We need a palletizing robot arm for small packing halls: bakeries, feed mills, bottlers. They stack cartons by hand today, and our dealers lose those jobs to bigger machines. It handles 20 kg, gripper included, and the load always stays level, within half a degree. At 1,500 mm from the swivel axis the tool flange has to work anywhere from 300 to 1,100 mm above the floor. It should swing 135° to each side and be able to give the carton a quarter turn either way wherever it stands. Aim for eight cycles a minute with the conveyor and pallet 90° apart, repeating within ±0.5 mm. We expect to sell 300 a year.

It runs from our existing cabinet: four servo drives, 220 V three-phase, 5.4 kW of motors in all. Everything should reach the arm through one plug at the back. The gripper face is ISO 9409-1-63-4-M6, and grippers need a 6 mm air hose and an M12 socket close by. The floor pattern is four M10 anchors on a 600 mm square, and the robot may cover 850 mm square of floor. Keep it under 350 kg complete, because dealers lift it with small workshop cranes. The halls are dry but dusty, 5 to 40 °C, and the robot stands inside a fence.

It must hold its load when the power fails. If the control fails and an axis runs past its range at full speed, I want the dealer to have it working again the same day with small parts from his van. We have turning, milling, sheet metal, welding, assembly and painting in house. Around us are suppliers for castings, forgings, extrusions, plastic and rubber mouldings, gear cutting, springs, heat treatment, grinding and plating, so use what fits.

**Design reasoning**

## What the loads ask

The load never tilts, so the four drives go to swivel, shoulder, elbow and a vertical tool axis. Levelling has to be mechanical.

The tool axis stands 200 mm ahead of the wrist pivot, and the shoulder 150 mm ahead of the swivel axis. With the elbow held to 149.5° between the arms, two links of length L span 1.93 L. At 1,500 mm reach and a flange height of 1,100 mm the wrist is 1,150 mm ahead of the shoulder and 510 mm above it, or 1,258 mm away. That needs L = 652 mm, so both links are 700 mm.

Because the wrist only translates, its weight acts on shoulder and elbow as if it hung at the wrist pivot. With estimated masses (load and wrist 28 kg, forearm 10, elbow drive 17, lower arm 10, half the rear link 3):

- Shoulder at full stretch: 9.81 × (28 × 1.35 + 10 × 1.01 + 17 × 0.675 + 10 × 0.34 + 3 × 0.675) ≈ 640 N m.
- Elbow, forearm level: 9.81 × (28 × 0.7 + 10 × 0.35) ≈ 230 N m.
- Swivel at full stretch: 28 × 1.7² + 10 × 1.16² + 17 × 0.825² + 10 × 0.49² + 3 × 0.825² ≈ 110 kg m², without the rotor.

## Choices that set the layout

| Choice | Taken | Alternative | Why it loses |
|---|---|---|---|
| Levelling | Two parallelograms in series | Toothed belts inside the arms | A pulley inside the forearm's tip has a radius under 28 mm. The upper rod's lever is 86 mm with the forearm level, and 43 mm at worst |
| Elbow drive | On the elbow | In the turret, working through a rod | It would spare the shoulder 11 kg × 9.81 × 0.675 = 73 N m, which it can carry. The rod would see 960 / 0.23 = 4.2 kN and need its own crank around the shoulder |
| Swivel motor | 120 mm beside the axis, with a hollow reducer | On the axis | It fills the one place where cables twist instead of winding around the base |
| Height | Pedestal of 312 mm | Base on the floor | At 1,500 mm the flange would stop at about 940 mm |

The lower arm hangs on one side of the shoulder, and the forearm lies inboard of it. The tool axis therefore ends up 69 mm to one side of the swivel axis, and the controller allows for that.

## Four drives within 5.4 kW

Rated torque is motor torque × ratio × 0.8 (0.7 for the strain wave unit), held to the reducer's rating.

| Axis | Motor | Ratio | Rated / peak | Top speed |
|---|---|---|---|---|
| Swivel | 2 kW, 9.55 N m | 36.75 × 94/26 = 133 | 980 / 2,450 N m | 135°/s |
| Shoulder | 2 kW, 9.55 N m | 111 | 845 / 2,540 N m | 130°/s |
| Elbow | 1 kW, 3.18 N m | 126 | 320 / 960 N m | 175°/s |
| Tool | 400 W, 1.27 N m | 50 | 44 / 127 N m | 300°/s |

Cycloidal reducers carry the first three axes on their own main bearings. The swivel's sees about 800 N m of static tilting moment, to be confirmed against the supplier's rating. Its spur pair sits ahead of the reducer, so 0.2 mm of tooth play becomes 0.2 / 94 / 36.75 × 1,700 = 0.1 mm at the flange. The pinion has its own bearing, 18 mm from the mesh, which takes most of the tooth force off the motor shaft.

Every motor has a brake. The shoulder's holds 12 × 111 = 1,330 N m and the elbow's 4.9 × 126 = 617 N m.

## Keeping the flange level

The rear link holds the elbow plate parallel to the turret, and the upper rod holds the wrist parallel to that plate. The rear link is bent because the shoulder drum, 135 mm in radius, crosses its straight line when the arm leans out.

The rod is steel and the forearm aluminium. A change of 20 K moves one against the other by 700 × 11e-6 × 20 = 0.15 mm, which is 0.2° at the 43 mm lever. The rear link adds about 0.1°. The rod's two right-hand threads, 1.5 and 2 mm in pitch, shift its length 0.5 mm a turn, so the dealer levels the flange by turning the rod.

## When an axis runs past its end

Rubber would give way under peak torque, and a solid stop would pass the whole blow into the castings. So the stops are aluminium cups that stand rigid under the drive and fold in a crash.

- Swivel and shoulder cups have a wall section of π × 22.75 × 2.25 = 161 mm², which yields at about 32 kN if the bar reaches 200 MPa. Folding at an estimated 35 kN over 15 mm takes 525 J; the swivel at full reach and 2.36 rad/s brings 110 × 2.36² / 2 ≈ 305 J, and its geared-up rotor an estimated 165 J: 470 J in all, if its drive is cut by then. The turret's own inertia comes on top, so the margin is too thin for estimates, and a crushing test has to show what the cup takes. The shoulder's blow has still to be summed.
- The heaviest push without a crash is the shoulder going forward: (2,540 + 640) / 0.108 ≈ 29.4 kN.
- The elbow's cups are smaller: 56 mm², about 11 kN, against 10.5 kN of push at the closing end. At 175°/s load and forearm bring 15.4 × 3.05² / 2 ≈ 72 J, and the rotor adds to it. The opening end's cup folds only 7 mm before the heel meets its screw, about 77 J, so it needs more stroke or a stiffer wall, worked out with the rotor.

Each cup is held by one screw.

## Materials and processes at 300 a year

Sand-casting patterns pay at this number and die-casting tools don't. Castings get draft, about 3 mm of stock on most machined faces and, where they are hollow, openings that carry the core.

| Pieces | Material | Process |
|---|---|---|
| Base, turret, pinion cartridge | Cast iron | Sand cast; milled or turned |
| Lower arm, forearm, wrist | Aluminium A356, T6 | Sand cast; milled |
| Elbow plate, rear link | Ductile iron | Sand cast; milled |
| Pedestal plates and walls | Mild steel S235 | Laser cut, welded; top milled after welding |
| Swivel wheel and pinion | 42CrMo4 | Turned, hobbed last on the finished bore, nitrided |
| Link pins, wrist shaft and cap | 42CrMo4 | Turned, ground |
| Cable tube, spacers, rod, tool flange | Steel C45 | Turned |
| Stop blocks | Steel C45 | Milled from bar |
| Motor adapters; crush cups | 6061-T6; 6063-T6 | Turned |
| Covers, bracket; cell clamp | S235; DC01 | Laser cut, bent where needed |
| Tube bushes | Acetal | Turned |

The three large castings that the shoulder has to lift are aluminium. Grey iron goes where mass does little harm. Elbow plate and rear link are ductile iron, because a crash loads them.

Bought in are motors, reducers, bearings, seals, connectors and fasteners.

## Cables and air through the middle

One connector on the base takes power, signals and air. The cables rise through a tube with 49 mm clear at its mouths and twist ±160° over half a metre, within the 360° per metre that torsion-grade cable allows. The harness then hangs in a loop of 700 mm to the lower arm, and 370 mm lie free at the elbow. Air union and M12 socket sit between the wrist's cheeks. Two cells behind a separate lid keep the encoders' turn counts.

## Building and servicing it

The pedestal is anchored first. Base, turret, swivel reducer and cable tube are joined on the bench, set on two dowels and bolted down with four M14. The swivel's and shoulder's motors, the shoulder reducer and the turret's stops follow, then the lower arm, the forearm with its elbow drive, the rear link, the wrist and upper rod, and last the harness. A lug on the turret takes an M12 hoist ring. Pin holes and notches give each axis its zero after a repair.

## Check against the brief

| Target | Verdict |
|---|---|
| 20 kg | Met on static torque: shoulder 640 of 845 N m, elbow 230 of 320 N m |
| Flange 300 to 1,100 mm high at 1,500 mm | To be confirmed once the limit switches are placed: about 230 to 1,250 mm before they take any range; full reach 1,700 mm |
| 135° each way, quarter turn anywhere | Met: ±160°; tool ±360°, or a little less with its stop, against 225° needed; the gripper's hose and cable must have slack as far as the stop |
| Eight cycles a minute | To be tested. At 9 rad/s² a 90° swing takes about 0.9 s, twice in each cycle of 7.5 s |
| ±0.5 mm | To be tested |
| Level within 0.5° | To be tested; about 0.3° comes from 20 K alone at the worst angles. The dealer must level it near 20 °C, as the whole 35 K between 5 and 40 °C would take about the whole half degree |
| Cabinet, one plug, gripper face, air and M12 | Met, except that plug and cabinet must still be checked for room for the limit switches' circuit |
| 850 mm square, M10 on 600 mm | Met: floor plate 750 mm square |
| Under 350 kg | Met by estimate: 275 kg, or about 300 kg if the castings come out heavy |
| Holds its load without power | Met by the brakes' ratings: shoulder 1,330 N m against 640, elbow 617 against 230 |
| Dusty halls, 5 to 40 °C | Missed for dust, and to be tested for temperature; the gear rooms are sealed, but the cable tube is open at the top, and a soft boot on the turret, which the model still lacks, has to close it round the cables without gripping them, as they need their whole half metre to twist |
| Same-day repair after a crash | Missed at the elbow's opening end, at its closing end with the lower arm far forward, where the forearm can hit the elbow plate bare, on the tool axis, and wherever a drive still pushes at contact; the rest to be tested |

At the elbow's opening end the cup's force passes through the rear link, which reaches an estimated 314 MPa where ductile iron yields at 320. After such a crash the link needs inspection and its bearings are changed. The link must get a heavier section, worked out so that only the bearings are left to change; the shoulder has to carry the extra weight.

With the lower arm more than about 48° forward, only the controller holds the elbow to 149.5°; its cup comes in later, with the arm almost straight. With the lower arm more than about 58° forward, a forearm that runs on downward hits the elbow plate with no cup between them. A further cup has to go there, and the rear link must bear its force as well. If the swivel's drive still pushes at contact, its 2,450 / 0.162 = 15 kN adds 227 J over 15 mm, and the sum is more than a cup takes, so the cabinet has to cut the drive first. Limit switches ahead of every cup must make it do so without the control; how far ahead depends on the cabinet's switching time, and may cost some range. The shoulder can spare only 5° at its forward end: with the flange 300 mm high at 1,500 mm, the wrist is 290 mm below the shoulder and the lower arm 72° forward, and its range ends at 77°. The tool axis has no stop; if it runs on, it winds up the gripper's hose and cable. It needs a dragged stop beyond the 225° that it must turn each way, which may take a little off its ±360°. The stop must fold before the blow harms the strain wave reducer, and hose and cable must have slack as far as that stop. The model that follows has none of these changes yet, nor the boot over the cable tube, and all of them hold up its release. The forward shoulder cup has just 2.6 kN between the drive's push and yielding, and the elbow's closing cup about 0.5 kN, so the forces at which both yield and fold must be proved on the actual bar. Ordinary 6063-T6 is guaranteed only 170 MPa, at which they yield at 27 and 9.5 kN, under the drives' push: the bar must be ordered to at least 200 MPa, or the walls made thicker.

design.py (build123d, millimetres) builds the pieces and their assembly, and ends with product, the parts list, where each made piece names the folder of its shop programs. Its other words: bodies: what moves as one, the first standing still; joins: how the copies of a body hold; joints: a tree, each at 0 in the pose drawn; stops: copies that meet at the end of a range; loops: pins that close a linkage; couples: gears, screws, belts and cables; cables: drawn only; order: each copy with the way it comes from, and how far; show: about six seconds of the product at work; stands: false if it is held, hung or bolted down; mounted: what a wall, door or bench holds; yearly: how many are made in a year; spec: the ratings, loads, sizes and flows of such a product; drives: what moves each axis; tools: tool points with their payload; unit: two parts of one bought reducer or screw. Part 1 of 4:

FILE: design.py
"""Four-axis palletizing arm for 20 kg, on a welded pedestal.

The arm points toward -y; the lower arm is on +x, the motors on -x. Base and turret are built upright, with z = 0 on the
base's foot. The links are built lying: X runs rearward along the link, Y up, and Z is the distance from the swivel
axis toward the lower arm's side.
"""
import math
from functools import cache
from typing import NamedTuple

from build123d import *


PITCH = {3: 0.5, 4: 0.7, 5: 0.8, 6: 1, 8: 1.25, 10: 1.5, 12: 1.75, 14: 2}  # ISO 261 coarse threads
CLEAR = {3: 3.4, 4: 4.5, 5: 5.5, 6: 6.6, 8: 9, 10: 11, 12: 13.5, 14: 15.5}  # ISO 273 clearance holes
HEAD = {3: 5.5, 4: 7, 5: 8.5, 6: 10, 8: 13, 10: 16, 12: 18}  # ISO 4762 head diameters
POINT, JIG_POINT = 140, 118  # angles of the drills' points: carbide, and high-speed steel on the drill press
LEAD = 0.8  # lead-in chamfer of every seat
EDGE = 0.3  # milled edges that a hand meets are broken by so much
FIT = 0.02  # a pilot's play in its H7 seat; it comes off the spigot
# No boring head fits the seats over 100: they are milled to H7, with the finishing cutter's offset set from a bore gauge
PRESS = 0.03  # a seat's grip on a bearing's outer ring
NIP = 0.15  # how far a clamped bearing ring stands out of its seat
STOCK = 3  # left on cast faces that are machined
DRAFT, BLEND = 1.5, 3  # of cast walls; the radius of their inside corners


class Holes(NamedTuple):
    """Like holes that enter a face against its normal."""
    face: Plane
    spots: list
    d: float
    depth: float
    kind: str = "through"  # or blind, tapped, tapped through, reamed, reamed through, countersunk
    sink: tuple = ()  # a counterbore or spot face above the face: diameter, height
    fine: float = 0  # the pitch, if it isn't coarse
    point: float = POINT

    @property
    def pitch(self):
        return self.fine or PITCH[self.d]

    @property
    def head(self):
        """The diameter of the countersink, for ISO 10642."""
        return 2.24 * int(self.d)

    def places(self, above=0):
        return [self.face.location * Pos(x, y, above) for x, y in self.spots]

    def threads(self):
        ends = [(top.position, (top * Pos(0, 0, -self.depth)).position) for top in self.places()]
        return [{"male": False, "d": self.d, "pitch": self.pitch, "from": tuple(a), "to": tuple(b)} for a, b in ends]


class Seat(NamedTuple):
    """A stepped bore that enters a face against its normal; each step is (diameter, depth from the face)."""
    face: Plane
    steps: list


class Slot(NamedTuple):
    """It takes a clocking dowel, and runs toward the axis at the face's origin: the dowel sets the angle and leaves the centring to the pilot."""
    face: Plane
    spot: tuple
    width: float
    depth: float

    @property
    def mouth(self):
        """Its own plane, with X along the slot."""
        middle = self.face.from_local_coords(self.spot)
        return Plane(middle, middle - self.face.origin, self.face.z_dir)


class Facing(NamedTuple):
    """A cast face that is cleaned up: a disc of that radius, or a rectangle of that size with its corners so rounded."""
    face: Plane
    radius: float
    height: float = STOCK + 1
    size: tuple = ()


def polar(radius, angle, centre=(0, 0)):
    return centre[0] + radius * math.cos(math.radians(angle)), centre[1] + radius * math.sin(math.radians(angle))


def circle_of(diameter, count, start=0):
    return [polar(diameter / 2, start + 360 * k / count) for k in range(count)]


def corners_of(width, length):
    return [(-width / 2, -length / 2), (width / 2, -length / 2), (width / 2, length / 2), (-width / 2, length / 2)]


def spun(angle, *corners):
    """The same corners, turned about the origin; a corner's radius stays with it."""
    return [(*polar(v, angle + 90, polar(u, angle)), *radius) for u, v, *radius in corners]


def anticlockwise(spots):
    x, y = (sum(values) / len(spots) for values in zip(*spots))
    return sorted(spots, key=lambda spot: math.atan2(spot[1] - y, spot[0] - x))


def mirrored(spots):
    """The same spots as seen from the other side."""
    return [(x, -y) for x, y in spots]


def above(z, x=0, y=0):
    """A face that looks toward +Z."""
    return Plane((x, y, z), (1, 0, 0), (0, 0, 1))


def below(z, x=0, y=0):
    """A face that looks toward -Z."""
    return Plane((x, y, z), (1, 0, 0), (0, 0, -1))


def arm_side(x, y=0, z=0):
    return Plane((x, y, z), (0, 1, 0), (1, 0, 0))


def motor_side(x, y=0, z=0):
    return Plane((x, y, z), (0, 1, 0), (-1, 0, 0))


def plus_y(y, x=0, z=0):
    return Plane((x, y, z), (1, 0, 0), (0, 1, 0))


def minus_y(y, x=0, z=0):
    return Plane((x, y, z), (1, 0, 0), (0, -1, 0))


def radial(radius, angle, z):
    """A face that looks away from the Z axis."""
    return sideways(angle, polar(radius, angle), z)


def sideways(angle, spot, z):
    """An upright face through a spot, that looks along the angle."""
    return Plane((*spot, z), (0, 0, 1), (*polar(1, angle), 0))


# ---- Axes and pose
SHOULDER = (-150, 430)  # y, z over the base's foot
ARM = 700  # lower arm, forearm and both levelling links
REAR_CRANK = (225, 48)  # short side of the rear parallelogram
FRONT_CRANK = (-218, 86)  # short side of the upper one
TOOL_X, ARM_Z = -200, 69  # the tool axis from the wrist pivot; the middle of forearm and wrist
SWIVEL_ANGLE, LOWER_ANGLE, FORE_ANGLE = -3, 50, -10.5
ELBOW = polar(ARM, LOWER_ANGLE, SHOULDER)
WRIST_PIVOT = polar(-ARM, FORE_ANGLE, ELBOW)
ANCHOR = (SHOULDER[0] + REAR_CRANK[0], SHOULDER[1] + REAR_CRANK[1])  # the rear link's pin on the turret


class Cup(NamedTuple):
    """A hard stop of 6063-T6, screwed down through its floor. It stands rigid against the drive's peak torque; in a crash its wall folds, and it is changed."""
    d: float
    height: float
    wall: float
    floor: float
    screw: tuple

    def tap(self, face):
        d, length = self.screw
        return Holes(face, [(0, 0)], d, length - self.floor + 1.5 * PITCH[d], "tapped")


# ---- Ranges and hard stops. Each stop lies square to the face that meets it
SWIVEL_RANGE, SHOULDER_RANGE, ELBOW_RANGE = (-160, 160), (47, 167), (32.5, 149.5)  # the controller's: from straight ahead, from level to the rear, between the arms
OVERRUN = 2  # from the end of a range to the stop
SWIVEL_END, SHOULDER_ENDS, ELBOW_END = SWIVEL_RANGE[1] + OVERRUN, (SHOULDER_RANGE[0] - OVERRUN, SHOULDER_RANGE[1] + OVERRUN), ELBOW_RANGE[0] - OVERRUN
FORE_END = -12  # the forearm's angle at its upper stop; the upper parallelogram would lie flat 9.5 degrees further on
CUP = Cup(25, 26, 2.25, 4, (5, 10))  # swivel and shoulder: rigid to 32 kN, then 35 kN over 15 mm, 525 J
ELBOW_CUP = Cup(16, 18, 1.2, 5, (6, 16))  # at the forearm's upper end: it folds before the rear link bends, and its screw's head stops the heel short of dead centre
BUFFER = ELBOW_CUP._replace(height=22, floor=3, screw=(5, 12))  # at the elbow's closed end: it folds before the horn bends
BUFFER_SEAT = (31, 56)  # height and length of the cut across a lug
STOP_DOWEL, STOP_CORNER = (10, 30), 3
STOP_DOWEL_SEAT = STOP_DOWEL[0] - 0.02  # a stock undersize reamer: the dowels stay tight in the turret when a stop comes off
STOP_DOWEL_SLIP = STOP_DOWEL[0] + 0.05  # a stock oversize reamer: any stop slips over any turret's two dowels


def buffer_seat(tap):
    """The milled face that takes a buffer or a cup on a cast lug."""
    return Facing(tap.face, 1, 5, BUFFER_SEAT)


# ---- Bought drives
class Servo(NamedTuple):
    frame: float
    flange: float
    stator: float  # lengths from the flange's face
    length: float
    cap_d: float
    cap: float
    spigot_d: float
    spigot: float
    circle: float
    screw: float
    shaft_d: float
    shaft: float
    collar: float  # the shaft's shoulder, ahead of the flange
    key: tuple  # DIN 6885: width, length, depth in the shaft
    end_screw: float

    @property
    def spots(self):
        return circle_of(self.circle, 4, 45)


class Reducer(NamedTuple):
    flange_d: float
    flange: float
    spigot_d: float
    spigot: float
    body_d: float
    output_d: float
    output: float  # from the flange's seat to the output face
    bore: float
    screw: float
    spots: list
    output_screw: float
    output_spots: list
    dowel: tuple
    ring: float  # bore of the O-ring in the output face, inside the screws


SERVO_130 = Servo(130, 12, 140, 190, 88, 38, 110, 6, 145, 8, 22, 55, 7, (6, 32, 3.5), 8)
SERVO_100 = Servo(100, 10, 75, 108, 64, 34, 95, 3, 115, 6, 19, 40, 5, (6, 28, 3.5), 6)
SERVO_60 = Servo(60, 7, 82, 112, 56, 25, 50, 3, 70, 5, 14, 30, 15, (5, 12, 3), 5)
CLUSTERS = (60, 180, 300)  # the carrier's screws stand in three groups, between its crankshafts
SWIVEL_GEAR = Reducer(244, 22, 199, 22, 199, 160, 44, 73, 10, circle_of(224, 12), 12, circle_of(124, 9), polar(62, 180), 96)
SHOULDER_GEAR = Reducer(244, 20, 208, 14, 212, 180, 73, 42, 8, circle_of(228, 16), 10,
                        [polar(r, a + b) for a in CLUSTERS for r, b in ((72, -17), (72, 0), (72, 17), (50, -12), (50, 12))], polar(70, 120), 80)
ELBOW_GEAR = Reducer(159, 18, 135, 22, 134, 118, 38, 22, 6, circle_of(147, 16), 10, [polar(42, a + b) for a in CLUSTERS for b in (-27, 0, 27)], polar(42, 120), 50)
TOOL_GEAR = Reducer(107, 16, 67, 3, 86, 74, 35, 62, 5, circle_of(96, 16, 11.25), 5, circle_of(63, 8, 22.5), polar(31.5, 180), 40)
DOWEL_D, DOWEL, TOOL_DOWEL = 8, 16, (5, 10)  # clock each carrier, which its recess centres, and the tool flange
SLOT_PLAY = 2  # each of these dowels has so much room along its slot
CARRIER_SLOT = (DOWEL_D + FIT, DOWEL / 2 + 1)  # width, depth
REGISTER = 3  # depth of the recess that takes each carrier
CORD, CORD_GROOVE = 3, (2.4, 4)  # O-ring cord; its groove's depth and width
PLUG = dict(d=10, fine=1)  # grease ports for DIN 906 plugs, one on each side of a cycloidal reducer
GREASE_WAY = 9  # their tap drill, run on to the gear room
ZERO_D, ZERO_NOTCH = 8, (3, 3)  # the setting pin of the three main axes; width and depth of the tool axis's notches for a setting blade

# ---- Pedestal
FLOOR_PLATE, FLOOR_CORNER, PLATE_T = 750, 40, 12
PEDESTAL, PEDESTAL_T, PEDESTAL_H = 300, 8, 288
TOP_PLATE, TOP_CORNER, TOP_HOLE = (450, 480), 50, 160
PLATE_EDGE = 0.5  # chamfer on the open edges of plates and walls
TOP_STOCK = 3  # milled off the top plate after welding
BASE_Z = 2 * PLATE_T + PEDESTAL_H
ANCHOR_HOLES = Holes(above(PLATE_T), corners_of(600, 600), 12, PLATE_T)

# ---- Base
FOOT, FOOT_T, FOOT_CORNER, FOOT_RELIEF = (420, 450), 18, 45, (190, 4)
SOLE_LAND, BOX_FLOOR = 186, 10  # the reliefs end so far from the axis, so that the sole bears all round the hollow; the connector box's floor
CONE_R, RIM_R, RIM_Z, BASE_WALL = 174, 146, 132, 10
DECK_Z, DECK_UNDER, DECK_R = 121, 100, 88
BOX_W, BOX_ROOM_W, BOX_Y, BOX_Z, NECK_W = 216, 176, (172, 260), 124, 144
BOX_BOSSES, BOX_BOSS_R = [(-80, 198), (80, 198)], 15
FOOT_BOLTS = Holes(above(FOOT_T - 2), corners_of(304, 394), CLEAR[14], FOOT_T - 2, sink=(32, 3))
FOOT_DOWELS = Holes(below(0), corners_of(380, 330), 12, FOOT_T, "reamed through")
TOP_DOWELS = Holes(above(PLATE_T), FOOT_DOWELS.spots[::2], FOOT_DOWELS.d, PLATE_T, "reamed through")
CARRIER_Z = DECK_Z - REGISTER
TUBE_D, TUBE_BORE, TUBE_FLANGE, TUBE_TOP = 60, 52, (84, 6), 262
BUSH_BORE, BUSH_L, BUSH_COLLAR, BUSH_GRIP = 49, 12, 4, 0.1  # a plastic bush guards the cables at each of the tube's mouths
BASE_SEAT = Seat(above(DECK_Z), [(SWIVEL_GEAR.output_d, REGISTER), (SWIVEL_GEAR.ring - 4, REGISTER + 2)])  # the second step gathers the grease
TUBE_SEAT = Seat(below(DECK_UNDER), [(TUBE_D, CARRIER_Z - DECK_UNDER)])
CARRIER_SCREWS = Holes(below(DECK_UNDER), SWIVEL_GEAR.output_spots, CLEAR[12], CARRIER_Z - DECK_UNDER)
BASE_SLOT = Slot(above(CARRIER_Z), SWIVEL_GEAR.dowel, *CARRIER_SLOT)
TUBE_SCREWS = Holes(below(DECK_UNDER), circle_of(73, 4), 5, 8, "tapped")
DRAIN_ANGLE, EARTH_ANGLE = 140, 100
BASE_PORT = Holes(radial(152, DRAIN_ANGLE, 110), [(0, 0)], depth=14, kind="tapped", **PLUG)
BASE_WAY, BASE_DRAIN = Holes(BASE_PORT.face, [(0, 0)], GREASE_WAY, 108, "blind", point=JIG_POINT), Holes(above(CARRIER_Z), [polar(41, DRAIN_ANGLE)], 8, 8, "blind")
EARTH_SCREW = Holes(below(DECK_UNDER), mirrored([polar(78, EARTH_ANGLE)]), 5, 10, "tapped")
NECK_Z, NECK_ROOM_Z = RIM_Z + 1, 100
POST_SEAT_Z, POST_Y, POST_FOOT, POST_CORNER, POST_PLAY, POST_H = 125, 169, (96, 42, 25), 9, 0.06, 56  # the swivel's fixed stop
POST_SCREWS = Holes(above(POST_SEAT_Z, 0, POST_Y), [(-35, 0), (35, 0)], 12, POST_SEAT_Z - NECK_ROOM_Z, "tapped through")
SWIVEL_ZERO = (58, 150)  # a pin through the turret's brim zeroes the swivel
BASE_ZERO = Holes(above(NECK_Z), [SWIVEL_ZERO], ZERO_D, 12, "reamed")
EYE_HOLES = Holes(above(BOX_Z + 18), BOX_BOSSES, 10, 16, "tapped")
PANEL, PANEL_CORNER, PANEL_T, PANEL_Z, LID_Z = (200, 52), 5, 6, 42, 96  # connector panel and battery lid
WINDOW, WINDOW_CORNER = (170, 36), 10  # each covers a window of its own
COVER_RING, COVER_GROOVE, COVER_MARGIN = (130, 2), (1.5, 3), 3.5  # the O-ring round each window; its groove's depth and width; from the window to the groove's middle
COVER_TRACK = (*(side + 2 * COVER_MARGIN for side in WINDOW), WINDOW_CORNER + COVER_MARGIN)
PANEL_SCREWS, LID_SCREWS = (Holes(plus_y(BOX_Y[1], 0, z), corners_of(PANEL[0] - 12, PANEL[1] - 14), 5, 9, "tapped") for z in (PANEL_Z, LID_Z))
BASE_SOLE, DECK_FACE, DECK_UNDERSIDE = Facing(below(0), 400), Facing(above(DECK_Z), DECK_R + 2), Facing(below(DECK_UNDER), DECK_R - 2)
POST_FACE = Facing(above(POST_SEAT_Z, 0, POST_Y + 10), POST_CORNER - 1, 12, (POST_FOOT[0], POST_FOOT[1] + 20))
EYE_FACES = [Facing(above(EYE_HOLES.face.origin.Z, x, y), 18) for x, y in BOX_BOSSES]
PANEL_FACE = Facing(plus_y(BOX_Y[1], 0, BOX_Z / 2), 1, 10, (300, 200))

# ---- Connector panel, battery lid and what they carry
SOCKET, SOCKET_CUT, SOCKET_CORNER = (140, 43, 29), (112, 35), 3  # size 24B bulkhead housing
SOCKET_BACK, RELIEF = 10, 50  # from its flange to the insert's back, and to that of the strain relief
SOCKET_CABLES = [(-12, 13), (-26, 6.5), (39, 13), (-37, 6.5), (13, 24), (-47, 4)]  # X and diameter: power and encoder of swivel and shoulder, harness, earth
SOCKET_SCREWS = Holes(above(PANEL_T), corners_of(130, 32), 4, PANEL_T, "tapped through")
BOARD, BOARD_CORNER, BOARD_T, BOARD_AT, STANDOFF = (70, 28), 2, 1.6, (42, 0), 6
BOARD_SPOTS = corners_of(62, 20)
BOARD_SCREWS = Holes(below(0, *BOARD_AT), BOARD_SPOTS, 3, PANEL_T, "tapped through")
CELL_D, CELL_L, CELL_AT = 14.5, 26, (-42, 0)
CELL_PAD, CELL_BED = (28, 24, 3), 2  # foam under the cells; its thickness as they squeeze it
CLAMP_H = CELL_BED + CELL_D
CLAMP_W, CLAMP_T, CLAMP_INSIDE, CLAMP_L = 16, 1, 30, 58
CLAMP_TAB, CLAMP_SPAN = (10, 9), CELL_L + 1  # the end tabs: width, depth; between them
CLAMP_SCREWS = Holes(below(0, *CELL_AT), [(-23.5, 0), (23.5, 0)], 3, PANEL_T, "tapped through")

# ---- Turret
SKIRT_R, SKIRT_Z, BRIM_R, BRIM_Z, BODY_R, BODY_Z = 132, 134, 170, 186, 150, 263
SWIVEL_SEAT_Z = CARRIER_Z + SWIVEL_GEAR.output
MODULE, WHEEL_TEETH, PINION_TEETH = 2, 94, 26
PINION_ANGLE = 150
PINION = polar(MODULE * (WHEEL_TEETH + PINION_TEETH) / 2, PINION_ANGLE)
WHEEL_Z, WHEEL_T, WHEEL_BORE = 220, 16, 80
PAD_Z, PAD_W, PAD_D, PAD_T, PAD_DRAFT, LOBE_R = 294, 138, 172, 16, 1.1, 54  # the pad under the swivel motor: top, across flats and corners, thickness, draft
BRIM_STEP = (204, 126, 4)  # round the front the brim's rim is taller: from which angle, through what angle, by how much
CENTRE_BEARING, CENTRE_BEARING_Z = (70, 90, 10), 238
TUBE_SEAL, PINION_SEAL, SHOULDER_SEAL, ARM_SEAL, TOOL_SEAL = (60, 80, 8), (35, 52, 7), (40, 62, 7), (30, 47, 7), (14, 24, 7)
PINION_BEARING, PINION_BEARING_Z = (40, 62, 12), WHEEL_Z + 20  # next to the teeth
CARTRIDGE_D, CARTRIDGE_NOSE, CARTRIDGE_T = 80, 72, 12  # holds that bearing and the seal; its flange has the pad's outline
SWIVEL_MOTOR_Z = PAD_Z + CARTRIDGE_T
DRUM_R, DRUM_X, SHROUD_T = 135, (-38, 70), 11
SHROUD_EDGE = [(-38, 640), (-38, 450, 200), (-56, 365, 200), (-108, 256), (-108, 150)]  # x, z: the shroud flares toward the deck
SHROUD_FOOT = [(BODY_R - 2, 224), (BODY_R + 62, BODY_Z + 2)]  # radius, z: it is tucked in to the body
SHOULDER_SEAT_X, SHOULDER_MOTOR_X, WEB_X, WEB_T = 52, 14, 25, 11
WALL_X, WALL_REAR = (55, 67), 108
WINDOWS = [(-134, -80, 268, 296), (-8, 72, 268, 345)]  # y0, y1, z0, z1
RIBS = [(-60, 18, [(-55, 256), (0, 290, 80), (26, 372)]), (WALL_REAR - 9, 18, [(-50, 256), (5, 290, 80), (24, 350, 60), (24, 405, 20), (WALL_X[0], 440)])]  # gussets from wall to deck: y, thickness, free edge (x, z)
WALL_FOOT = [(130, 250), (WALL_REAR, 300, 80)]  # y, z: its rear edge flares out on to the body's rim
CLIP_POST = (-78, -22, PAD_Z - 1)  # carries the clip of the shoulder motor's cables: x, y, top
LIFT_LUG = (-155, 597)
STOP_AT, STOP = (153, 239), (36, 30, 30)  # radius and angle of the front block, which lies beyond the arm's range
STOP_EAR = [(125, 24), (STOP_AT[0] + 6, 16)]  # root and tip of the ear that carries it: distance from the shoulder axis, radius
DOG, DOG_ROOT = (152, 188, 22, 86), 7  # the lower arm's lug that ends its backward travel: X from, to, half width, Z of its tip; the radius at its root
TAIL_R, TAIL_TIP_R, TAIL_SLANT, TAIL_DOG = 140, 13, 30, (113, 103)  # its tail lug ends the forward travel
TAIL_TOP, TAIL_BLEND, TAIL_LEVER = 150, 60, 108  # Z of its outer face; the radius by which it sweeps into the hub; the cup's line, from the shoulder axis
BLOCK_X, BLOCK_H, BLOCK_BUFFER = 78, 51, 38  # the block behind the drum, with a cup for each of the two: its seat, height, the cups' height
DOG_FACE, TAIL_FACE = -DOG[2] - CUP.height, TAIL_R * math.sin(math.radians(TAIL_SLANT)) + TAIL_TIP_R + CUP.height  # the cups' seats, from the shoulder axis
TAIL_WAY = SHOULDER_ENDS[1] - 90 - TAIL_SLANT  # the way that the tail lug pushes
BLOCK = [(*corner, STOP_CORNER) for corner in (*spun(SHOULDER_ENDS[0], (133, DOG_FACE), (187, DOG_FACE)), (186, 77), (186, 10), *spun(TAIL_WAY, (TAIL_FACE, -TAIL_LEVER - 15), (TAIL_FACE, 19 - TAIL_LEVER)))]
BLOCK_PAD = [(105, 58), (120, 14), (155, -7, 6), (191, 7, 6), (191, 80, 6), (161, 108, 6)]
BLOCK_BACK, BLOCK_BACK_T = [(82, 98), (110, 30), (118, -48), (188, -16, 12), (188, 36, 8), (104, 110, 8)], 26  # behind the pad the wall is thickened into the drum, short of the rear link
BLOCK_SCREWS = Holes(arm_side(BLOCK_X, *SHOULDER), [(174, 38), (174, 60), (145, 49)], 12, 27, "tapped")
BLOCK_DOWELS = Holes(BLOCK_SCREWS.face, [(161, 22), (165, 77)], STOP_DOWEL_SEAT, STOP_DOWEL[1] / 2, "reamed")
NOSE_Y, NOSE_Z, NOSE_H, NOSE_BUFFER = -127, 152, 31, 162  # the swivel's moving stop; the radius at which it meets the cups
SWIVEL_SEAT = Seat(below(SKIRT_Z), [(SWIVEL_GEAR.flange_d + 3, SWIVEL_SEAT_Z - SKIRT_Z), (SWIVEL_GEAR.spigot_d, 66)])
SWIVEL_SCREWS = Holes(below(SWIVEL_SEAT_Z), SWIVEL_GEAR.spots, 10, 21, "tapped")
CENTRE_SEAT = Seat(below(CENTRE_BEARING_Z), [(CENTRE_BEARING[1], 10), (TUBE_SEAL[1], 19), (TUBE_D + 3, 26)])  # the bearing's outer ring, whose load stands still, slides in; its seat is the datum of the pinion's
PINION_SEAT = Seat(above(PAD_Z, *PINION), [(CARTRIDGE_D, PAD_T + 3)])
PINION_SCREWS = Holes(above(PAD_Z, *PINION), SERVO_130.spots, 8, PAD_T + 2, "tapped through")
SHOULDER_SEAT = Seat(arm_side(DRUM_X[1], *SHOULDER), [(SHOULDER_GEAR.flange_d + 2, DRUM_X[1] - SHOULDER_SEAT_X), (SHOULDER_GEAR.spigot_d, 33)])
SHOULDER_SCREWS = Holes(arm_side(SHOULDER_SEAT_X, *SHOULDER), SHOULDER_GEAR.spots, 8, 17, "tapped")
SHOULDER_MOTOR_SEAT = Seat(motor_side(SHOULDER_MOTOR_X, *SHOULDER), [(SERVO_130.spigot_d, 7), (SHOULDER_SEAL[1], 15), (SHOULDER_SEAL[0] + 4, 23)])
SHOULDER_MOTOR_SCREWS = Holes(SHOULDER_MOTOR_SEAT.face, SERVO_130.spots, 8, 15, "tapped")
STOP_SCREWS = Holes(arm_side(DRUM_X[1], *SHOULDER), [polar(STOP_AT[0] + k, STOP_AT[1]) for k in (-9, 9)], 6, DRUM_X[1] - WALL_X[0] + 3, "tapped through")
KNEE_LUG_R = 88  # a pin through each of the lower arm's lugs zeroes shoulder and elbow, with the arm upright and the forearm level
TURRET_ZERO = Holes(arm_side(WALL_X[1], *SHOULDER), [(0, -TAIL_R)], ZERO_D, WALL_X[1] - WALL_X[0])
BRIM_ZERO = Holes(below(BRIM_Z + 1), mirrored([SWIVEL_ZERO]), ZERO_D, 20, "reamed through")
LIFT_HOLE = Holes(arm_side(26), [LIFT_LUG], 12, 28, "tapped through")  # for an M12 swivel hoist ring
NOSE_SCREWS = Holes(minus_y(NOSE_Y, 0, NOSE_Z + 19), [(-30, 0), (30, 0)], 10, 21, "tapped")
NOSE_DOWELS = Holes(NOSE_SCREWS.face, [(-13, 0), (13, 0)], STOP_DOWEL_SEAT, 20, "reamed")
BRACKET_AT, BRACKET, BRACKET_T = (WALL_X[1] - 2, 80, 326), (24, 62, 40), 3  # x, y, z; foot, arm, width
BRACKET_SCREWS = Holes(arm_side(*BRACKET_AT), [(15, -11), (15, 11)], 6, 11, "tapped")
TURRET_CLIPS = [Holes(plus_y(WALL_REAR, 36, 385), [(0, 0)], 6, 10, "tapped"), Holes(above(CLIP_POST[2]), [CLIP_POST[:2]], 6, 10, "tapped")]
TURRET_PORTS = [Holes(sideways(205, polar(LOBE_R, 205, PINION), 255), [(0, 0)], depth=13, kind="tapped through", **PLUG),
                Holes(motor_side(WEB_X + 2, *SHOULDER), [(0, -96)], depth=WEB_T - 1, kind="tapped through", sink=(16, 2), **PLUG)]
SKIRT_FACE, CENTRE_FACE = Facing(below(SKIRT_Z), SKIRT_R + 5), Facing(CENTRE_SEAT.face, 60)
PAD_FACE = Facing(PINION_SEAT.face, 1, 10, (PAD_W + 10, PAD_W + 10))
DRUM_FACE, MOTOR_FACE = Facing(SHOULDER_SEAT.face, DRUM_R), Facing(SHOULDER_MOTOR_SEAT.face, 90)
STOP_FACES = [Facing(arm_side(DRUM_X[1], *polar(STOP_AT[0] - 6, STOP_AT[1], SHOULDER)), 38), Facing(arm_side(BLOCK_X, SHOULDER[0] + 155, SHOULDER[1] + 50), 60)]
NOSE_FACE = Facing(minus_y(NOSE_Y, 0, NOSE_Z + NOSE_H - 35), 1, 20, (120, 70))
BRACKET_FACE = Facing(arm_side(BRACKET_AT[0], BRACKET_AT[1] + 15, BRACKET_AT[2]), 10, 5, (60, BRACKET[2] + 16))

# ---- Link pivots: a lug, a spacer, two bearings and a cap on one pin
PIN_D, PIN_HEAD, PIN_SOCKET, PIN_THREAD = 17, (26, 4), (10, 8), (16, 1.5, 13)  # the hexagon socket's size and depth
LUG_T, SPACER_T, CAP_T, CAP_D, PIVOT_SHOULDER = 18, 6, 9, 46, 24
LINK_BEARING = (PIN_D, 40, 12)
EYE_W, EYE_R, EYE_SHOULDER = 32, 28, 4
PIN_GRIP = LUG_T + SPACER_T + 2 * LINK_BEARING[2] + CAP_T
LINK_CLIP, WRIST_CLIP = (42.5, 1.75, 1.85), (49.5, 1.75, 1.85)  # DIN 472: groove diameter, ring, groove width
LUG_Z = 4  # outer face of the lugs on elbow plate and wrist
REAR_EYE_Z = LUG_Z + LUG_T + SPACER_T - EYE_SHOULDER
ROD_Z = LUG_Z - SPACER_T - LINK_BEARING[2]
ANCHOR_X = REAR_EYE_Z + EYE_W - EYE_SHOULDER + SPACER_T
ANCHOR_HOLE = Holes(arm_side(ANCHOR_X + LUG_T), [ANCHOR], PIN_D, LUG_T, "reamed through")
ANCHOR_R = 29
ANCHOR_FACES = [Facing(motor_side(ANCHOR_X, ANCHOR[0] + 7, ANCHOR[1]), 10, 5, (80, 66)), Facing(arm_side(ANCHOR_X + LUG_T, *ANCHOR), ANCHOR_R + 2)]

# ---- Lower arm. Rows: X, inner face, outer face, half width, inner and outer corner radius
HUB_R, KNEE_R, HUB_FLOOR = 108, 76, 18
HUB_Z = SHOULDER_SEAT_X + SHOULDER_GEAR.output
ELBOW_SEAT_Z = 100
KNEE_Z = ELBOW_SEAT_Z + ELBOW_GEAR.output
LOWER_ROWS = [(-20, 126, 236, 100, 5, 12), (20, 126, 244, 105, 5, 14), (70, 127, 254, 98, 7, 18), (130, 134, 262, 83, 10, 20), (200, 147, 266, 69, 12, 20),
              (300, 158, 266, 59, 13, 20), (440, 162, 262, 55, 13, 20), (540, 160, 256, 58, 12, 20), (610, 152, 248, 66, 9, 18), (680, 146, 238, 74, 6, 14), (715, 146, 232, 70, 6, 12)]
LOWER_ROOM = [(30, 146, 196, 78, 6, 12), (80, 146, 216, 82, 6, 14), (130, 151, 236, 74, 6, 14), (200, 161, 257, 62, 7, 14), (300, 165, 259, 52, 7, 14),
              (440, 169, 255, 48, 7, 14), (540, 167, 247, 51, 7, 14), (610, 162, 228, 53, 6, 12), (670, 160, 206, 50, 6, 10)]
HUB_SLOPE, KNEE_SLOPE, CROWN_R = ((0, 196), 22), ((ARM, 200), -24), 800  # a point on each slanted end, and its angle
HUB_POCKET, KNEE_POCKET = (96, 14), (63, 50)  # radius, and how far it is drawn out along the arm
TONGUE, TONGUE_W = [(60, 170), (60, 138), (84, 138, 4), (94, 118, 4), (128, 118, 4), (128, 144, 4)], 22  # beyond the elbow, for the forearm's closing stop: X, Z; half width
KNEE_PAD = (143, 152, 47)  # on the inner face: radius about the elbow, Z of its face, half width
CLIP_BOSSES, CLIP_BOSS_R = [(92, 27, 165), (ARM - 82, 34, 202)], 9  # for the harness, at the inner end of the hub's pocket and of the knee's: X, Y, top
TAIL_LUG, KNEE_LUG = (-TAIL_R, 0), (ARM, 98)
SIDE_PADS, SIDE_PAD, PAD_TOP = (176, 474), (8, 23), 273  # their X; half length and half width; Z of their tops
HUB_SEAT = Seat(below(HUB_Z - REGISTER), [(SHOULDER_GEAR.output_d, REGISTER), (SHOULDER_GEAR.ring - 4, REGISTER + 2)])  # the second step leads the grease to its port
KNEE_SEAT = Seat(below(KNEE_Z - REGISTER, ARM), [(ELBOW_GEAR.output_d, REGISTER)])
HUB_SCREWS = Holes(above(HUB_Z + HUB_FLOOR), SHOULDER_GEAR.output_spots, CLEAR[10], HUB_FLOOR)
KNEE_SCREWS = Holes(above(KNEE_Z + HUB_FLOOR, ARM), ELBOW_GEAR.output_spots, CLEAR[10], HUB_FLOOR)
HUB_SLOT = Slot(below(HUB_Z), *mirrored([SHOULDER_GEAR.dowel]), *CARRIER_SLOT)
KNEE_SLOT = Slot(below(KNEE_Z, ARM), *mirrored([ELBOW_GEAR.dowel]), *CARRIER_SLOT)
ARM_PORTS = [Holes(screws.face, [spot], depth=HUB_FLOOR, kind="tapped through", **PLUG) for screws, spot in ((HUB_SCREWS, (32, 5)), (KNEE_SCREWS, (0, 0)))]
HUB_CLIP, KNEE_CLIP = (Holes(above(top), [(x, y)], 6, 12, "tapped") for x, y, top in CLIP_BOSSES)
ARM_EARTH = Holes(HUB_SCREWS.face, [(50, -22)], 5, 10, "tapped")
KNEE_PAD_HOLES = Holes(below(KNEE_PAD[1], ARM), [(-120, -20), (-120, 20)], 8, 14, "tapped through")
PRESSURE_T, PRESSURE_EDGE = 5, 11  # a steel plate under each cluster of screws keeps their heads out of the aluminium: thickness, from hole to edge
ZERO_HOLES = [Holes(below(TAIL_DOG[1]), [TAIL_LUG], ZERO_D, TAIL_TOP - TAIL_DOG[1]), Holes(below(KNEE_Z - 1), mirrored([(ARM, KNEE_LUG_R)]), ZERO_D, 20)]
PAD_HOLES = Holes(above(PAD_TOP), [(x, y) for x in SIDE_PADS for y in (-12, 12)], 5, 9, "tapped")
HUB_FACE, KNEE_FACE = Facing(HUB_SEAT.face, HUB_R + 2, 10), Facing(KNEE_SEAT.face, KNEE_R + 2, 10)
POCKET_FACES = [Facing(HUB_SCREWS.face, 86), Facing(KNEE_SCREWS.face, 56), *[Facing(above(top, x, y), CLIP_BOSS_R + 2) for x, y, top in CLIP_BOSSES]]
PAD_FACES = [Facing(above(PAD_TOP, x), 28) for x in SIDE_PADS]

# ---- Forearm. Rows: X, underside, top, half width, lower and upper corner radius
FORE_ROWS = [(-700, -34, 34, 35, 4, 4), (-640, -42, 33, 36, 4, 4), (-500, -54, 38, 37, 4, 4), (-340, -67, 46, 38, 4, 4), (-210, -78, 54, 38, 4, 4),
             (-130, -86, 60, 39, 4, 4), (-70, -91, 66, 41, 4, 4), (0, -92, 72, 42, 4, 4)]
FORE_WALL, FORE_ROOM = 6, (-650, -102)
FORE_LIP = (-652, -96, 10, 2)  # the bead along the top edges: X from, to, height, stand-out
FORE_HOLES = [(-611, -8, 24, True), (-413, -16, 36, False), (-213, -12, 48, True)]  # X, Y, diameter, through both walls
BOSS_R, BOSS_Z = 95, (26, 115)
PLATE_BEARING, PLATE_BEARING_Z, HUB_SHOULDER_D, RECESS = (100, 140, 16), 32, 112, (86, 56)
NOSE_R, NOSE_W, NOSE_CAST_BORE = 36, 76, 38
WRIST_BEARING, WRIST_BEARING_Z = (20, 47, 15.25), 13  # 30204; its back, from the forearm's middle
SHIM = (20, 28, 0.5)  # DIN 988, chosen at assembly so that the clamped stack spans the fork
CONE_SPACER = (26, 2 * (WRIST_BEARING_Z + WRIST_BEARING[2] - 14))  # between the cones, which are 14 wide: diameter, length
ELBOW_SEAT = Seat(above(BOSS_Z[1]), [(ELBOW_GEAR.flange_d + 2, BOSS_Z[1] - ELBOW_SEAT_Z), (ELBOW_GEAR.spigot_d, 40)])
ELBOW_SCREWS = Holes(above(ELBOW_SEAT_Z), ELBOW_GEAR.spots, 6, 14, "tapped")
HUB_END = PLATE_BEARING_Z + NIP
ELBOW_SEAL_SEAT = Seat(below(HUB_END), [(ARM_SEAL[1], 11), (ARM_SEAL[0] + 6, 43)])
ADAPTER_SCREWS = Holes(below(HUB_END), circle_of(72, 6), 5, 13, "tapped")
FORE_PORT = Holes(radial(BOSS_R + 0.5, -34, 76), [(0, 0)], depth=13, kind="tapped", **PLUG)
FORE_WAY = Holes(FORE_PORT.face, [(0, 0)], GREASE_WAY, 32, "blind", point=JIG_POINT)
FORE_ZERO = Holes(above(BOSS_Z[1]), [(-KNEE_LUG_R, 0)], ZERO_D, 12, "blind")
NOSE_SEAT = Seat(above(ARM_Z + NOSE_W / 2, -ARM), [(WRIST_BEARING[1] - PRESS, NOSE_W)])
FORE_PADS = [(-170, 64, 50), (-380, 50, 22), (-560, 42, 22)]  # X, top, length: for the junction and two clips
FORE_PAD_HALF, FORE_PAD_DRAFT = 17, 3
HEEL_ANGLE, HEEL_W, HEEL_Z = 46, 17, (33, 106)  # the heel behind the elbow, which meets the elbow plate's cup: angle, distance of its face from the elbow axis, Z from and to
HEEL_FACE = Facing(plus_y(104, 72, ARM_Z), 44)
HEEL_CLIP = Holes(HEEL_FACE.face, [(8, -9)], 6, 12, "tapped")  # on the heel's back: it holds the harness outside the sweep of the lower arm's tongue
HEEL = [*spun(HEEL_ANGLE, (80, -HEEL_W, 4), (138, -HEEL_W, 4)), (89, 106, 12), (52, 106, 8), (18, 82, 4)]
HORN_FACE, HORN_T, HORN_Z = -TONGUE_W - BUFFER.height, 34, 145  # the horn whose buffer meets the lower arm's tongue: its seat, from the elbow axis; its thickness; its top
HORN, HORN_ROOT = (spun(ELBOW_END, (near, HORN_FACE + 4, 2), (131, HORN_FACE + 4, 3), (114, HORN_FACE - HORN_T, 10), (far, HORN_FACE - HORN_T, 2)) for near, far in ((94, 69), (74, 45)))
HORN_TAP = BUFFER.tap(sideways(ELBOW_END + 90, *spun(ELBOW_END, (113, HORN_FACE)), HORN_Z - 14))
JUNCTION = (44, 34, 32)
JUNCTION_SCREWS = Holes(plus_y(FORE_PADS[0][1], FORE_PADS[0][0], ARM_Z), [(-14, 6), (14, 6)], 5, 16, "tapped through")
FORE_CLIPS = [Holes(plus_y(top, x, ARM_Z), [(0, 0)], 6, 15, "tapped through") for x, top, _ in FORE_PADS[1:]]
NOSE_MOUTH = Seat(below(ARM_Z - NOSE_W / 2, -ARM), [(WRIST_BEARING[1] - PRESS, 2)])
BOSS_FACES = [Facing(face, BOSS_R + 2) for face in (above(BOSS_Z[1]), below(BOSS_Z[0]))]
NOSE_FACES = [Facing(seat.face, NOSE_R + 2) for seat in (NOSE_SEAT, NOSE_MOUTH)]
FORE_PAD_FACES = [Facing(plus_y(top, x, ARM_Z), length / 2 + 12) for x, top, length in FORE_PADS]
NOSE_GROOVES = [Facing(face, WRIST_CLIP[0] / 2, WRIST_CLIP[2]) for face in (below(ARM_Z + WRIST_BEARING_Z, -ARM), above(ARM_Z - WRIST_BEARING_Z, -ARM))]

# ---- Elbow plate and adapter
PLATE_R, PLATE_Z, PLATE_EAR_R = 82, (6, 20), 26
PLATE_LUG_R = 22  # at the web; the lugs' flanks lie at 45 degrees, so that their milled faces have no square edge
PLATE_TOP = PLATE_BEARING_Z + PLATE_BEARING[2]
PLATE_PANELS = [[(-160, 84), (-62, 84), (-100, 14)], [(160, 52), (66, 72), (100, 2)]]  # sunk into both faces
PLATE_LIP = 129  # the bearing's shoulder; under it the bore is wider, for the motor's flange
PLATE_SEAT = Seat(above(PLATE_TOP - NIP), [(PLATE_BEARING[1], PLATE_BEARING[2] - NIP), (PLATE_LIP, PLATE_TOP - PLATE_Z[0] + 2)])
PLATE_MOUTH = Facing(below(PLATE_Z[1]), 67.5, PLATE_Z[1] - PLATE_Z[0] + 1)
ANVIL_ANGLE, ANVIL_FACE, ANVIL_Z = HEEL_ANGLE + FORE_END, -HEEL_W - ELBOW_CUP.height, 62  # the anvil whose cup meets the forearm's heel: its seat, from the elbow axis; its top
ANVIL = spun(ANVIL_ANGLE, (96, ANVIL_FACE + STOCK, 2), (139, ANVIL_FACE + STOCK, 3), (135, -62, 8), (81, -62, 3))
ANVIL_TAP = ELBOW_CUP.tap(sideways(ANVIL_ANGLE + 90, *spun(ANVIL_ANGLE, (121, ANVIL_FACE)), ANVIL_Z - 15))
PLATE_PINS = Holes(above(LUG_Z + LUG_T), [FRONT_CRANK, REAR_CRANK], PIN_D, LUG_T, "reamed through")
PLATE_FACE = Facing(PLATE_SEAT.face, PLATE_R + 2)
LUG_FACES = [[Facing(face(z, *pin), PLATE_EAR_R) for pin in PLATE_PINS.spots] for face, z in ((above, LUG_Z + LUG_T), (below, LUG_Z))]
RING_T, RING_BORE = 5, PLATE_LIP
RING_SCREWS = Holes(PLATE_SEAT.face, circle_of(152, 8, 22.5), 4, 9, "tapped")
ADAPTER_D, ADAPTER_T = 127, 14
ELBOW_MOTOR_Z = PLATE_BEARING_Z - ADAPTER_T

# ---- Rear link and upper link
LINK_KNEE, LINK_BEND_R, LINK_W, LINK_Z = (230, -180), 130, 56, (29, 51)
LATTICE_PITCH, LATTICE_RIB, PANEL_DEPTH = 42, 7, 3
EYE_STEPS = [(LINK_BEARING[1], EYE_W - EYE_SHOULDER), (LINK_BEARING[1] - 5, EYE_W + 1)]  # two 6203 bearings against a shoulder
LINK_SEATS = [Seat(below(REAR_EYE_Z, x), EYE_STEPS) for x in (0, ARM)]
LINK_FACES = [[Facing(face(z, x), EYE_R + 2) for x in (0, ARM)] for face, z in ((below, REAR_EYE_Z), (above, REAR_EYE_Z + EYE_W))]
ROD_SEAT = Seat(above(EYE_W / 2), EYE_STEPS)
ROD_D, ROD_THREAD_D, ROD_THREAD_L, ROD_EYE_L, ROD_EYE_D, JAM_NUT = 25, 16, 44, 72, 27, 14.8
ROD_PITCHES = (1.5, 2)  # rear and front, both right-handed, in place of a left-hand thread: a turn of the rod sets its length by 0.5
ROD_TAPS = [Holes(arm_side(ROD_EYE_L), [(0, 0)], ROD_THREAD_D, 32, "tapped", fine=pitch) for pitch in ROD_PITCHES]

# ---- Wrist
BARREL_R, BARREL_Y, BARREL_BORE, BARREL_WALL = 62, (-103, -38), 84, 8
CHEEK_T, CHEEK_GAP, CHEEK_R, EAR_R, EAR_Z = 20, 80, 37, 23, 35
CHEEK_EDGE = [(TOOL_X, BARREL_Y[0]), (-122, BARREL_Y[0], 20), (18, -32)]
LOW_CHEEK = [(-10, 36), (-122, BARREL_Y[1], 20), (TOOL_X, BARREL_Y[1])]
HIGH_CHEEK = [(-8, 36), (-70, 20, 90), (-206, 104), (-222, 60), (-222, -20), (TOOL_X, -50)]
CHEEK_WINDOW = [(-180, 22, 6), (-180, -32, 6), (-110, -30, 5)]
WRIST_EDGE = [(140, -38), (84, -36, 40), (44, 18, 120), (22, 76), (22, 130)]  # Z, Y: the shroud falls from the ear to the rim
TOOL_ADAPTER_T = 18
TOOL_MOTOR_Y = BARREL_Y[0] + TOOL_ADAPTER_T
TOOL_SEAT = Seat(minus_y(BARREL_Y[0], TOOL_X, ARM_Z), [(TOOL_GEAR.flange_d, TOOL_ADAPTER_T), (BARREL_BORE, 42)])
TOOL_SCREWS = Holes(minus_y(TOOL_MOTOR_Y, TOOL_X, ARM_Z), TOOL_GEAR.spots, 5, 13, "tapped")
CHEEK_Z = (ARM_Z - CHEEK_GAP / 2 - CHEEK_T, ARM_Z + CHEEK_GAP / 2 + CHEEK_T)
TRUNNION_FLANGE, TRUNNION_SPOTS = (52, 4), circle_of(41, 6)
WRIST_SHAFT_D, CAP_FLOOR, SHAFT_GAP, DRAW_SCREW = 19.99, 16, 1.5, (8, 35)  # the shaft ends short of the cap's floor, so that the screw draws on the cones
TRUNNION_SEATS = [Seat(face, [(TRUNNION_FLANGE[0] + 1, TRUNNION_FLANGE[1]), (ARM_SEAL[0], CHEEK_T)]) for face in (below(CHEEK_Z[0]), above(CHEEK_Z[1]))]
TRUNNION_SCREWS = [Holes(seat.face.offset(-TRUNNION_FLANGE[1]), TRUNNION_SPOTS, 4, 10, "tapped") for seat in TRUNNION_SEATS]
EAR_HOLE = Holes(above(LUG_Z + LUG_T), [FRONT_CRANK], PIN_D, LUG_T, "reamed through", sink=(28, EAR_Z - LUG_Z - LUG_T))
BARREL_FACE, EAR_FACE = Facing(TOOL_SEAT.face, BARREL_R + 2, 12), Facing(below(LUG_Z, *FRONT_CRANK), EAR_R + 2)
SHELF_Y, SHELF_X, OUTLET_X = (-54, -46), (-82, -46), -62  # between the cheeks, for the gripper's two outlets
OUTLETS = [Holes(minus_y(SHELF_Y[0], OUTLET_X, ARM_Z + side), [(0, 0)], d, SHELF_Y[1] - SHELF_Y[0], "tapped through", fine=pitch) for side, d, pitch in ((16, 14, 1), (-16, 16, 1.5))]  # air, signals
CHEEK_CLIP = Holes(above(ARM_Z - 8, OUTLET_X - 14, 5), [(0, 0)], 6, 12, "tapped")  # on a boss inside the high cheek: it takes the bending off the two outlets
BAND, BAND_END, BAND_DEPTH = (-77, -47), -150, 1.5  # the sunk band round the barrel runs out on to each cheek: Y from and to, X of its end, depth there
BAND_HOLE = Holes(below(ARM_Z - BARREL_R + 1, TOOL_X), mirrored([(0, -67)]), 4, 8, "tapped")
FLANGE_D, FLANGE_T, FLANGE_SPIGOT = 88, 14, (80, 6)  # its face is ISO 9409-1-63-4-M6, with the 80 h8 spigot and the 40 H7 recess
FLANGE_RECESS = Seat(above(FLANGE_T), [(40, 6)])
FLANGE_TAPS = Holes(above(FLANGE_T), circle_of(63, 4, 45), 6, 10, "tapped")
FLANGE_DOWEL = Holes(above(FLANGE_T), [(31.5, 0)], 6, 7, "reamed")
FLANGE_SLOT = Slot(below(0), *mirrored([TOOL_GEAR.dowel]), TOOL_DOWEL[0] + FIT, TOOL_DOWEL[1] / 2 + 1)
FLANGE_NOTCH, BARREL_NOTCH = (FLANGE_D / 2 - 1.5, FLANGE_D / 2 + 2), (TOOL_GEAR.flange_d / 2 - 2, BARREL_R - 2)  # radii of their ends
FLANGE_SCREWS = Holes(above(FLANGE_T - 6), TOOL_GEAR.output_spots, CLEAR[5], FLANGE_T - 6, sink=(10, 6))

# ---- Small made pieces
RING_SINKS = Holes(above(RING_T), RING_SCREWS.spots, CLEAR[4], RING_T, "countersunk")
ADAPTER_RECESS, ADAPTER_BORE, ADAPTER_BOSS = 3.5, 36, (106, 2)
ADAPTER_SINKS = Holes(below(9), ADAPTER_SCREWS.spots, CLEAR[5], ADAPTER_T - 9, sink=(10, 9 - ADAPTER_RECESS))
ADAPTER_TAPS = Holes(below(0), SERVO_100.spots, 6, ADAPTER_T - ADAPTER_BOSS[1], "tapped through")
TOOL_ADAPTER_HOLES = Holes(above(TOOL_ADAPTER_T), TOOL_GEAR.spots, CLEAR[5], TOOL_ADAPTER_T)
TOOL_ADAPTER_TAPS = Holes(above(TOOL_ADAPTER_T), SERVO_60.spots, 5, 11, "tapped")
TUBE_HOLES = Holes(below(-TUBE_FLANGE[1]), TUBE_SCREWS.spots, CLEAR[5], TUBE_FLANGE[1])
TUBE_RING_Z, TUBE_CORD = 9, 2
TUBE_RING, CARTRIDGE_RING, TOOL_RING, FLANGE_RING = (56.8, TUBE_CORD), (76.8, TUBE_CORD), (72, 1.5), (TOOL_GEAR.ring, 1.5)  # O-rings as fitted: bore, cord

CARTRIDGE_RING_Z = -6
SEAL_WASHERS, SEAL_WASHER_T = {6: (6.7, 11), 8: (8.7, 14)}, 1  # bonded seals under the gears' screws keep the grease out of bore and keyway, which lead to the motor: bore and outside by thread, thickness
CARTRIDGE_HOLES = Holes(above(CARTRIDGE_T), SERVO_130.spots, CLEAR[SERVO_130.screw], CARTRIDGE_T)
WHEEL_SINKS = Holes(above(WHEEL_T), circle_of(100, 6), CLEAR[6], WHEEL_T, "countersunk")
PINION_FACE, PINION_COLLAR, BACKLASH = 20, 46, 0.1
PINION_Z = WHEEL_Z - 2
PINION_L = SWIVEL_MOTOR_Z - SERVO_130.collar - PINION_Z
KEY_ROOM = 2.8  # DIN 6885 depth of a 6 mm key's way in the hub
TRUNNION_L = ARM_Z - WRIST_BEARING_Z - WRIST_BEARING[2] - SHIM[2] - CHEEK_Z[0]
TRUNNION_SINKS = Holes(below(0), TRUNNION_SPOTS, CLEAR[4], TRUNNION_FLANGE[1], "countersunk")
WRIST_SHAFT_L = CHEEK_Z[1] - CHEEK_Z[0] - CAP_FLOOR - SHAFT_GAP
DRAW_TAP, DRAW_SINK = Holes(above(WRIST_SHAFT_L), [(0, 0)], DRAW_SCREW[0], 21, "tapped"), Holes(below(0), [(0, 0)], CLEAR[DRAW_SCREW[0]] - 0.5, CAP_FLOOR, "countersunk")
ROD_L = ARM - 2 * (ROD_EYE_L + JAM_NUT + 4)  # between its two threads, with room to set it
TOMMY_HOLE = Holes(plus_y(ROD_D / 2, 0, ROD_L / 2 - 25), [(0, 0)], 6, ROD_D)
NOSE_SIDE, NOSE_WING = 16, -143
NOSE_HALF = [(40, NOSE_Y, 20), (60, -121, 2), (60, -131, 2), (40, NOSE_WING, 10), (NOSE_SIDE, NOSE_WING, 6.5), (NOSE_SIDE, -176, 1.5)]
NOSE_OUTLINE, NOSE_T = NOSE_HALF + [(-x, y, radius) for x, y, radius in NOSE_HALF[::-1]], NOSE_H - 1
NOSE_HOLES = Holes(minus_y(NOSE_Y - 6, 0, NOSE_SCREWS.face.origin.Z - NOSE_Z), NOSE_SCREWS.spots, CLEAR[10], 6, sink=(18, 17))
NOSE_DOWEL_HOLES = Holes(plus_y(NOSE_Y, 0, NOSE_HOLES.face.origin.Z), NOSE_DOWELS.spots, STOP_DOWEL_SLIP, STOP_DOWEL[1] - NOSE_DOWELS.depth + 1, "reamed")
POST_WAY, POST_FLANK = SWIVEL_END - 90, NOSE_SIDE + CUP.height  # where the nose points as it meets the post; the cup's seat, from the nose's middle
POST_HALF = spun(POST_WAY, (185, POST_FLANK, STOP_CORNER), (148, POST_FLANK, 1))
POST_HEAD = POST_HALF + [(-x, y, radius) for x, y, radius in POST_HALF[::-1]]
POST_HOLES = Holes(above(POST_FOOT[2] - 12, 0, POST_Y), POST_SCREWS.spots, CLEAR[12], POST_FOOT[2] - 12, sink=(20, 12))
POST_TAPS = [CUP.tap(sideways(90 + side * (POST_WAY - 180), (side * x, y), NOSE_Z + NOSE_T / 2 - POST_SEAT_Z)) for x, y in spun(POST_WAY, (NOSE_BUFFER, POST_FLANK)) for side in (1, -1)]
STOP_HOLES = Holes(above(STOP[2] - 7), [(-9, 0), (9, 0)], CLEAR[6], STOP[2] - 7, sink=(11, 7))
STOP_TAPS = Holes(plus_y(STOP[1] / 2, 0, STOP[2] / 2), [(0, -8), (0, 8)], 5, 10, "tapped")
BLOCK_HOLES = Holes(above(BLOCK_H - 13), BLOCK_SCREWS.spots, CLEAR[12], BLOCK_H - 13, sink=(20, 13))
BLOCK_DOWEL_HOLES = Holes(below(0), mirrored(BLOCK_DOWELS.spots), STOP_DOWEL_SLIP, STOP_DOWEL[1] - BLOCK_DOWELS.depth + 1, "reamed")
BLOCK_TAPS = [CUP.tap(sideways(SHOULDER_ENDS[0] + 90, *spun(SHOULDER_ENDS[0], (sum(DOG[:2]) / 2, DOG_FACE)), BLOCK_BUFFER)),
              CUP.tap(sideways(TAIL_WAY + 180, *spun(TAIL_WAY, (TAIL_FACE, -TAIL_LEVER)), BLOCK_BUFFER))]
CLINCH_HOLE = Holes(minus_y(-BRACKET_T, 48, 11), [(0, 0)], 8.7, BRACKET_T)  # for an M6 clinch nut
# Each clip is a size under what it holds, so that its lining grips: the harness (24), the three lines to the wrist (17), a 130 motor's two cables (19.5), the gripper's two lines (11)
SLEEVE_D, BRANCH_D, PAIR_D, GRIPPER_D = 22, 16, 18, 10
CLIP_W, CLIP_T, CLIP_TAB, CLIP_REACH = 15, 2.8, 2, 8.5  # DIN 3016 P-clips; the reach is from the bundle's side to the screw


# ---- Features that many pieces share
def outline(points, plane=Plane.XY):
    """A sketch through corners (u, v); a third number rounds that corner."""
    flat = [p[:2] for p in points]
    clockwise = sum((b[0] - a[0]) * (b[1] + a[1]) for a, b in zip(flat, flat[1:] + flat[:1])) > 0
    with BuildSketch(plane) as sketch:
        Polygon(*(flat[::-1] if clockwise else flat), align=None)
        for u, v, radius in [p for p in points if len(p) == 3]:
            fillet(sketch.vertices().sort_by_distance((u, v, 0))[0], radius)
    return sketch.sketch


def turned(profile, plane=Plane.XY):
    """A solid of revolution about the plane's normal, from corners (radius, height)."""
    with BuildPart() as solid:
        revolve(outline(profile, Plane.XZ), Axis.Z)
    return solid.part.moved(plane.location)


def drafted(sketch, up, down=0, edge=0, draft=DRAFT):
    """A flat sketch drawn out to both sides of its plane, narrowing as a pattern must; edge rounds the two far rims."""
    face = sketch.faces()[0]
    with BuildPart() as solid:
        for side, height in ((face, up), (-face, down)):
            if height:
                half = Solid.extrude_taper(side, side.normal_at() * height, draft)
                add(half.fillet(edge, half.faces().sort_by(Axis(side.center(), side.normal_at()))[-1].edges()) if edge else half)
    return solid.part


def rounded_box(plane, width, length, radius):
    with BuildSketch(plane) as sketch:
        RectangleRounded(width, length, radius)
    return sketch.sketch


def boss(plane, radius, height, edge=2):
    """A round cast boss that stands on a plane."""
    return turned([(0, 0), (radius, 0), (radius - height * math.tan(math.radians(DRAFT)), height, edge), (0, height)], plane)


def blend(part, *points, radius=BLEND):
    """Rounds the inside corners of the casting that is being built, each where it passes nearest to one of the points."""
    for point in points:
        fillet(min(part.edges(), key=lambda edge: edge.distance_to(point)), radius)


def drill(*sets):
    """Cuts sets of holes from the piece that is being built."""
    tools = []
    for holes in sets:
        r, top = holes.d / 2, [(0, 1), (holes.d / 2, 1)]
        if holes.sink:
            top = [(0, holes.sink[1] + 1), (holes.sink[0] / 2, holes.sink[1] + 1), (holes.sink[0] / 2, 0), (r, 0)]
        if holes.kind == "countersunk":
            head = holes.head / 2
            top = [(0, 1), (head, 1), (head, 0), (r, r - head)]
        if holes.kind in ("tapped", "reamed", "blind"):
            core, extra = (r - holes.pitch / 2, 2 * holes.pitch) if holes.kind == "tapped" else (r - 0.1, 1) if holes.kind == "reamed" else (r, 0)
            end = [(r, -holes.depth), (core, -holes.depth)] * bool(extra) + [(core, -holes.depth - extra), (0, -holes.depth - extra - core / math.tan(math.radians(holes.point / 2)))]
        else:
            end = [(r, -holes.depth - 1), (0, -holes.depth - 1)]
        tool = turned(top + end)
        tools += [tool.moved(place) for place in holes.places()]
    add(tools, mode=Mode.SUBTRACT)


def bore(*seats):
    """Cuts stepped seats, each step with its lead-in."""
    tools = []
    for seat in seats:
        mouth = seat.steps[0][0] / 2 + LEAD
        profile, start = [(0, STOCK + 1), (mouth, STOCK + 1)], 0
        for d, depth in seat.steps:
            profile += [(d / 2 + LEAD, -start), (d / 2, -start - LEAD), (d / 2, -depth)]
            start = depth
        tools.append(turned(profile + [(0, -start)], seat.face))
    add(tools, mode=Mode.SUBTRACT)


def face_off(*facings):
    """Takes the stock off cast faces."""
    with BuildPart(mode=Mode.PRIVATE) as stock:
        for face, radius, height, size in facings:
            with BuildSketch(face):
                RectangleRounded(*size, radius) if size else Circle(radius)
            extrude(amount=height)
    add(stock.part, mode=Mode.SUBTRACT)


def slot(*slots):
    """Cuts the slots of clocking dowels."""
    with BuildPart(mode=Mode.PRIVATE) as cut:
        for each in slots:
            with BuildSketch(each.mouth):
                SlotCenterToCenter(SLOT_PLAY, each.width)
            extrude(amount=-each.depth)
    add(cut.part, mode=Mode.SUBTRACT)


def notch(face, start, end, depth):
    """A zeroing notch along a face's X, between two centres."""
    with BuildPart(mode=Mode.PRIVATE) as cut:
        with BuildSketch(face), Locations(((start + end) / 2, 0)):
            SlotCenterToCenter(end - start, ZERO_NOTCH[0])
        extrude(amount=-depth)
    add(cut.part, mode=Mode.SUBTRACT)


def clip_groove(seat):
    """The groove for the circlip that keeps a link's bearings in their eye."""
    return Facing(seat.face.offset(-EYE_SHOULDER), LINK_CLIP[0] / 2, LINK_CLIP[2])


def row_at(rows, x):
    """The row at x, on curves that pass through the given rows and never overshoot them."""
    rates = [[(v - u) / (b[0] - a[0]) for u, v in zip(a, b)] for a, b in zip(rows, rows[1:])]
    slopes = [rates[0], *([2 * p * q / (p + q) if p * q > 0 else 0 for p, q in zip(a, b)] for a, b in zip(rates, rates[1:])), rates[-1]]
    k = min(max(sum(row[0] <= x for row in rows) - 1, 0), len(rows) - 2)
    h = rows[k + 1][0] - rows[k][0]
    t = (x - rows[k][0]) / h
    return [(1 + 2 * t) * (1 - t) ** 2 * a + t * (1 - t) ** 2 * h * p + t * t * (3 - 2 * t) * b + t * t * (t - 1) * h * q
            for a, b, p, q in zip(rows[k], rows[k + 1], slopes[k], slopes[k + 1])]
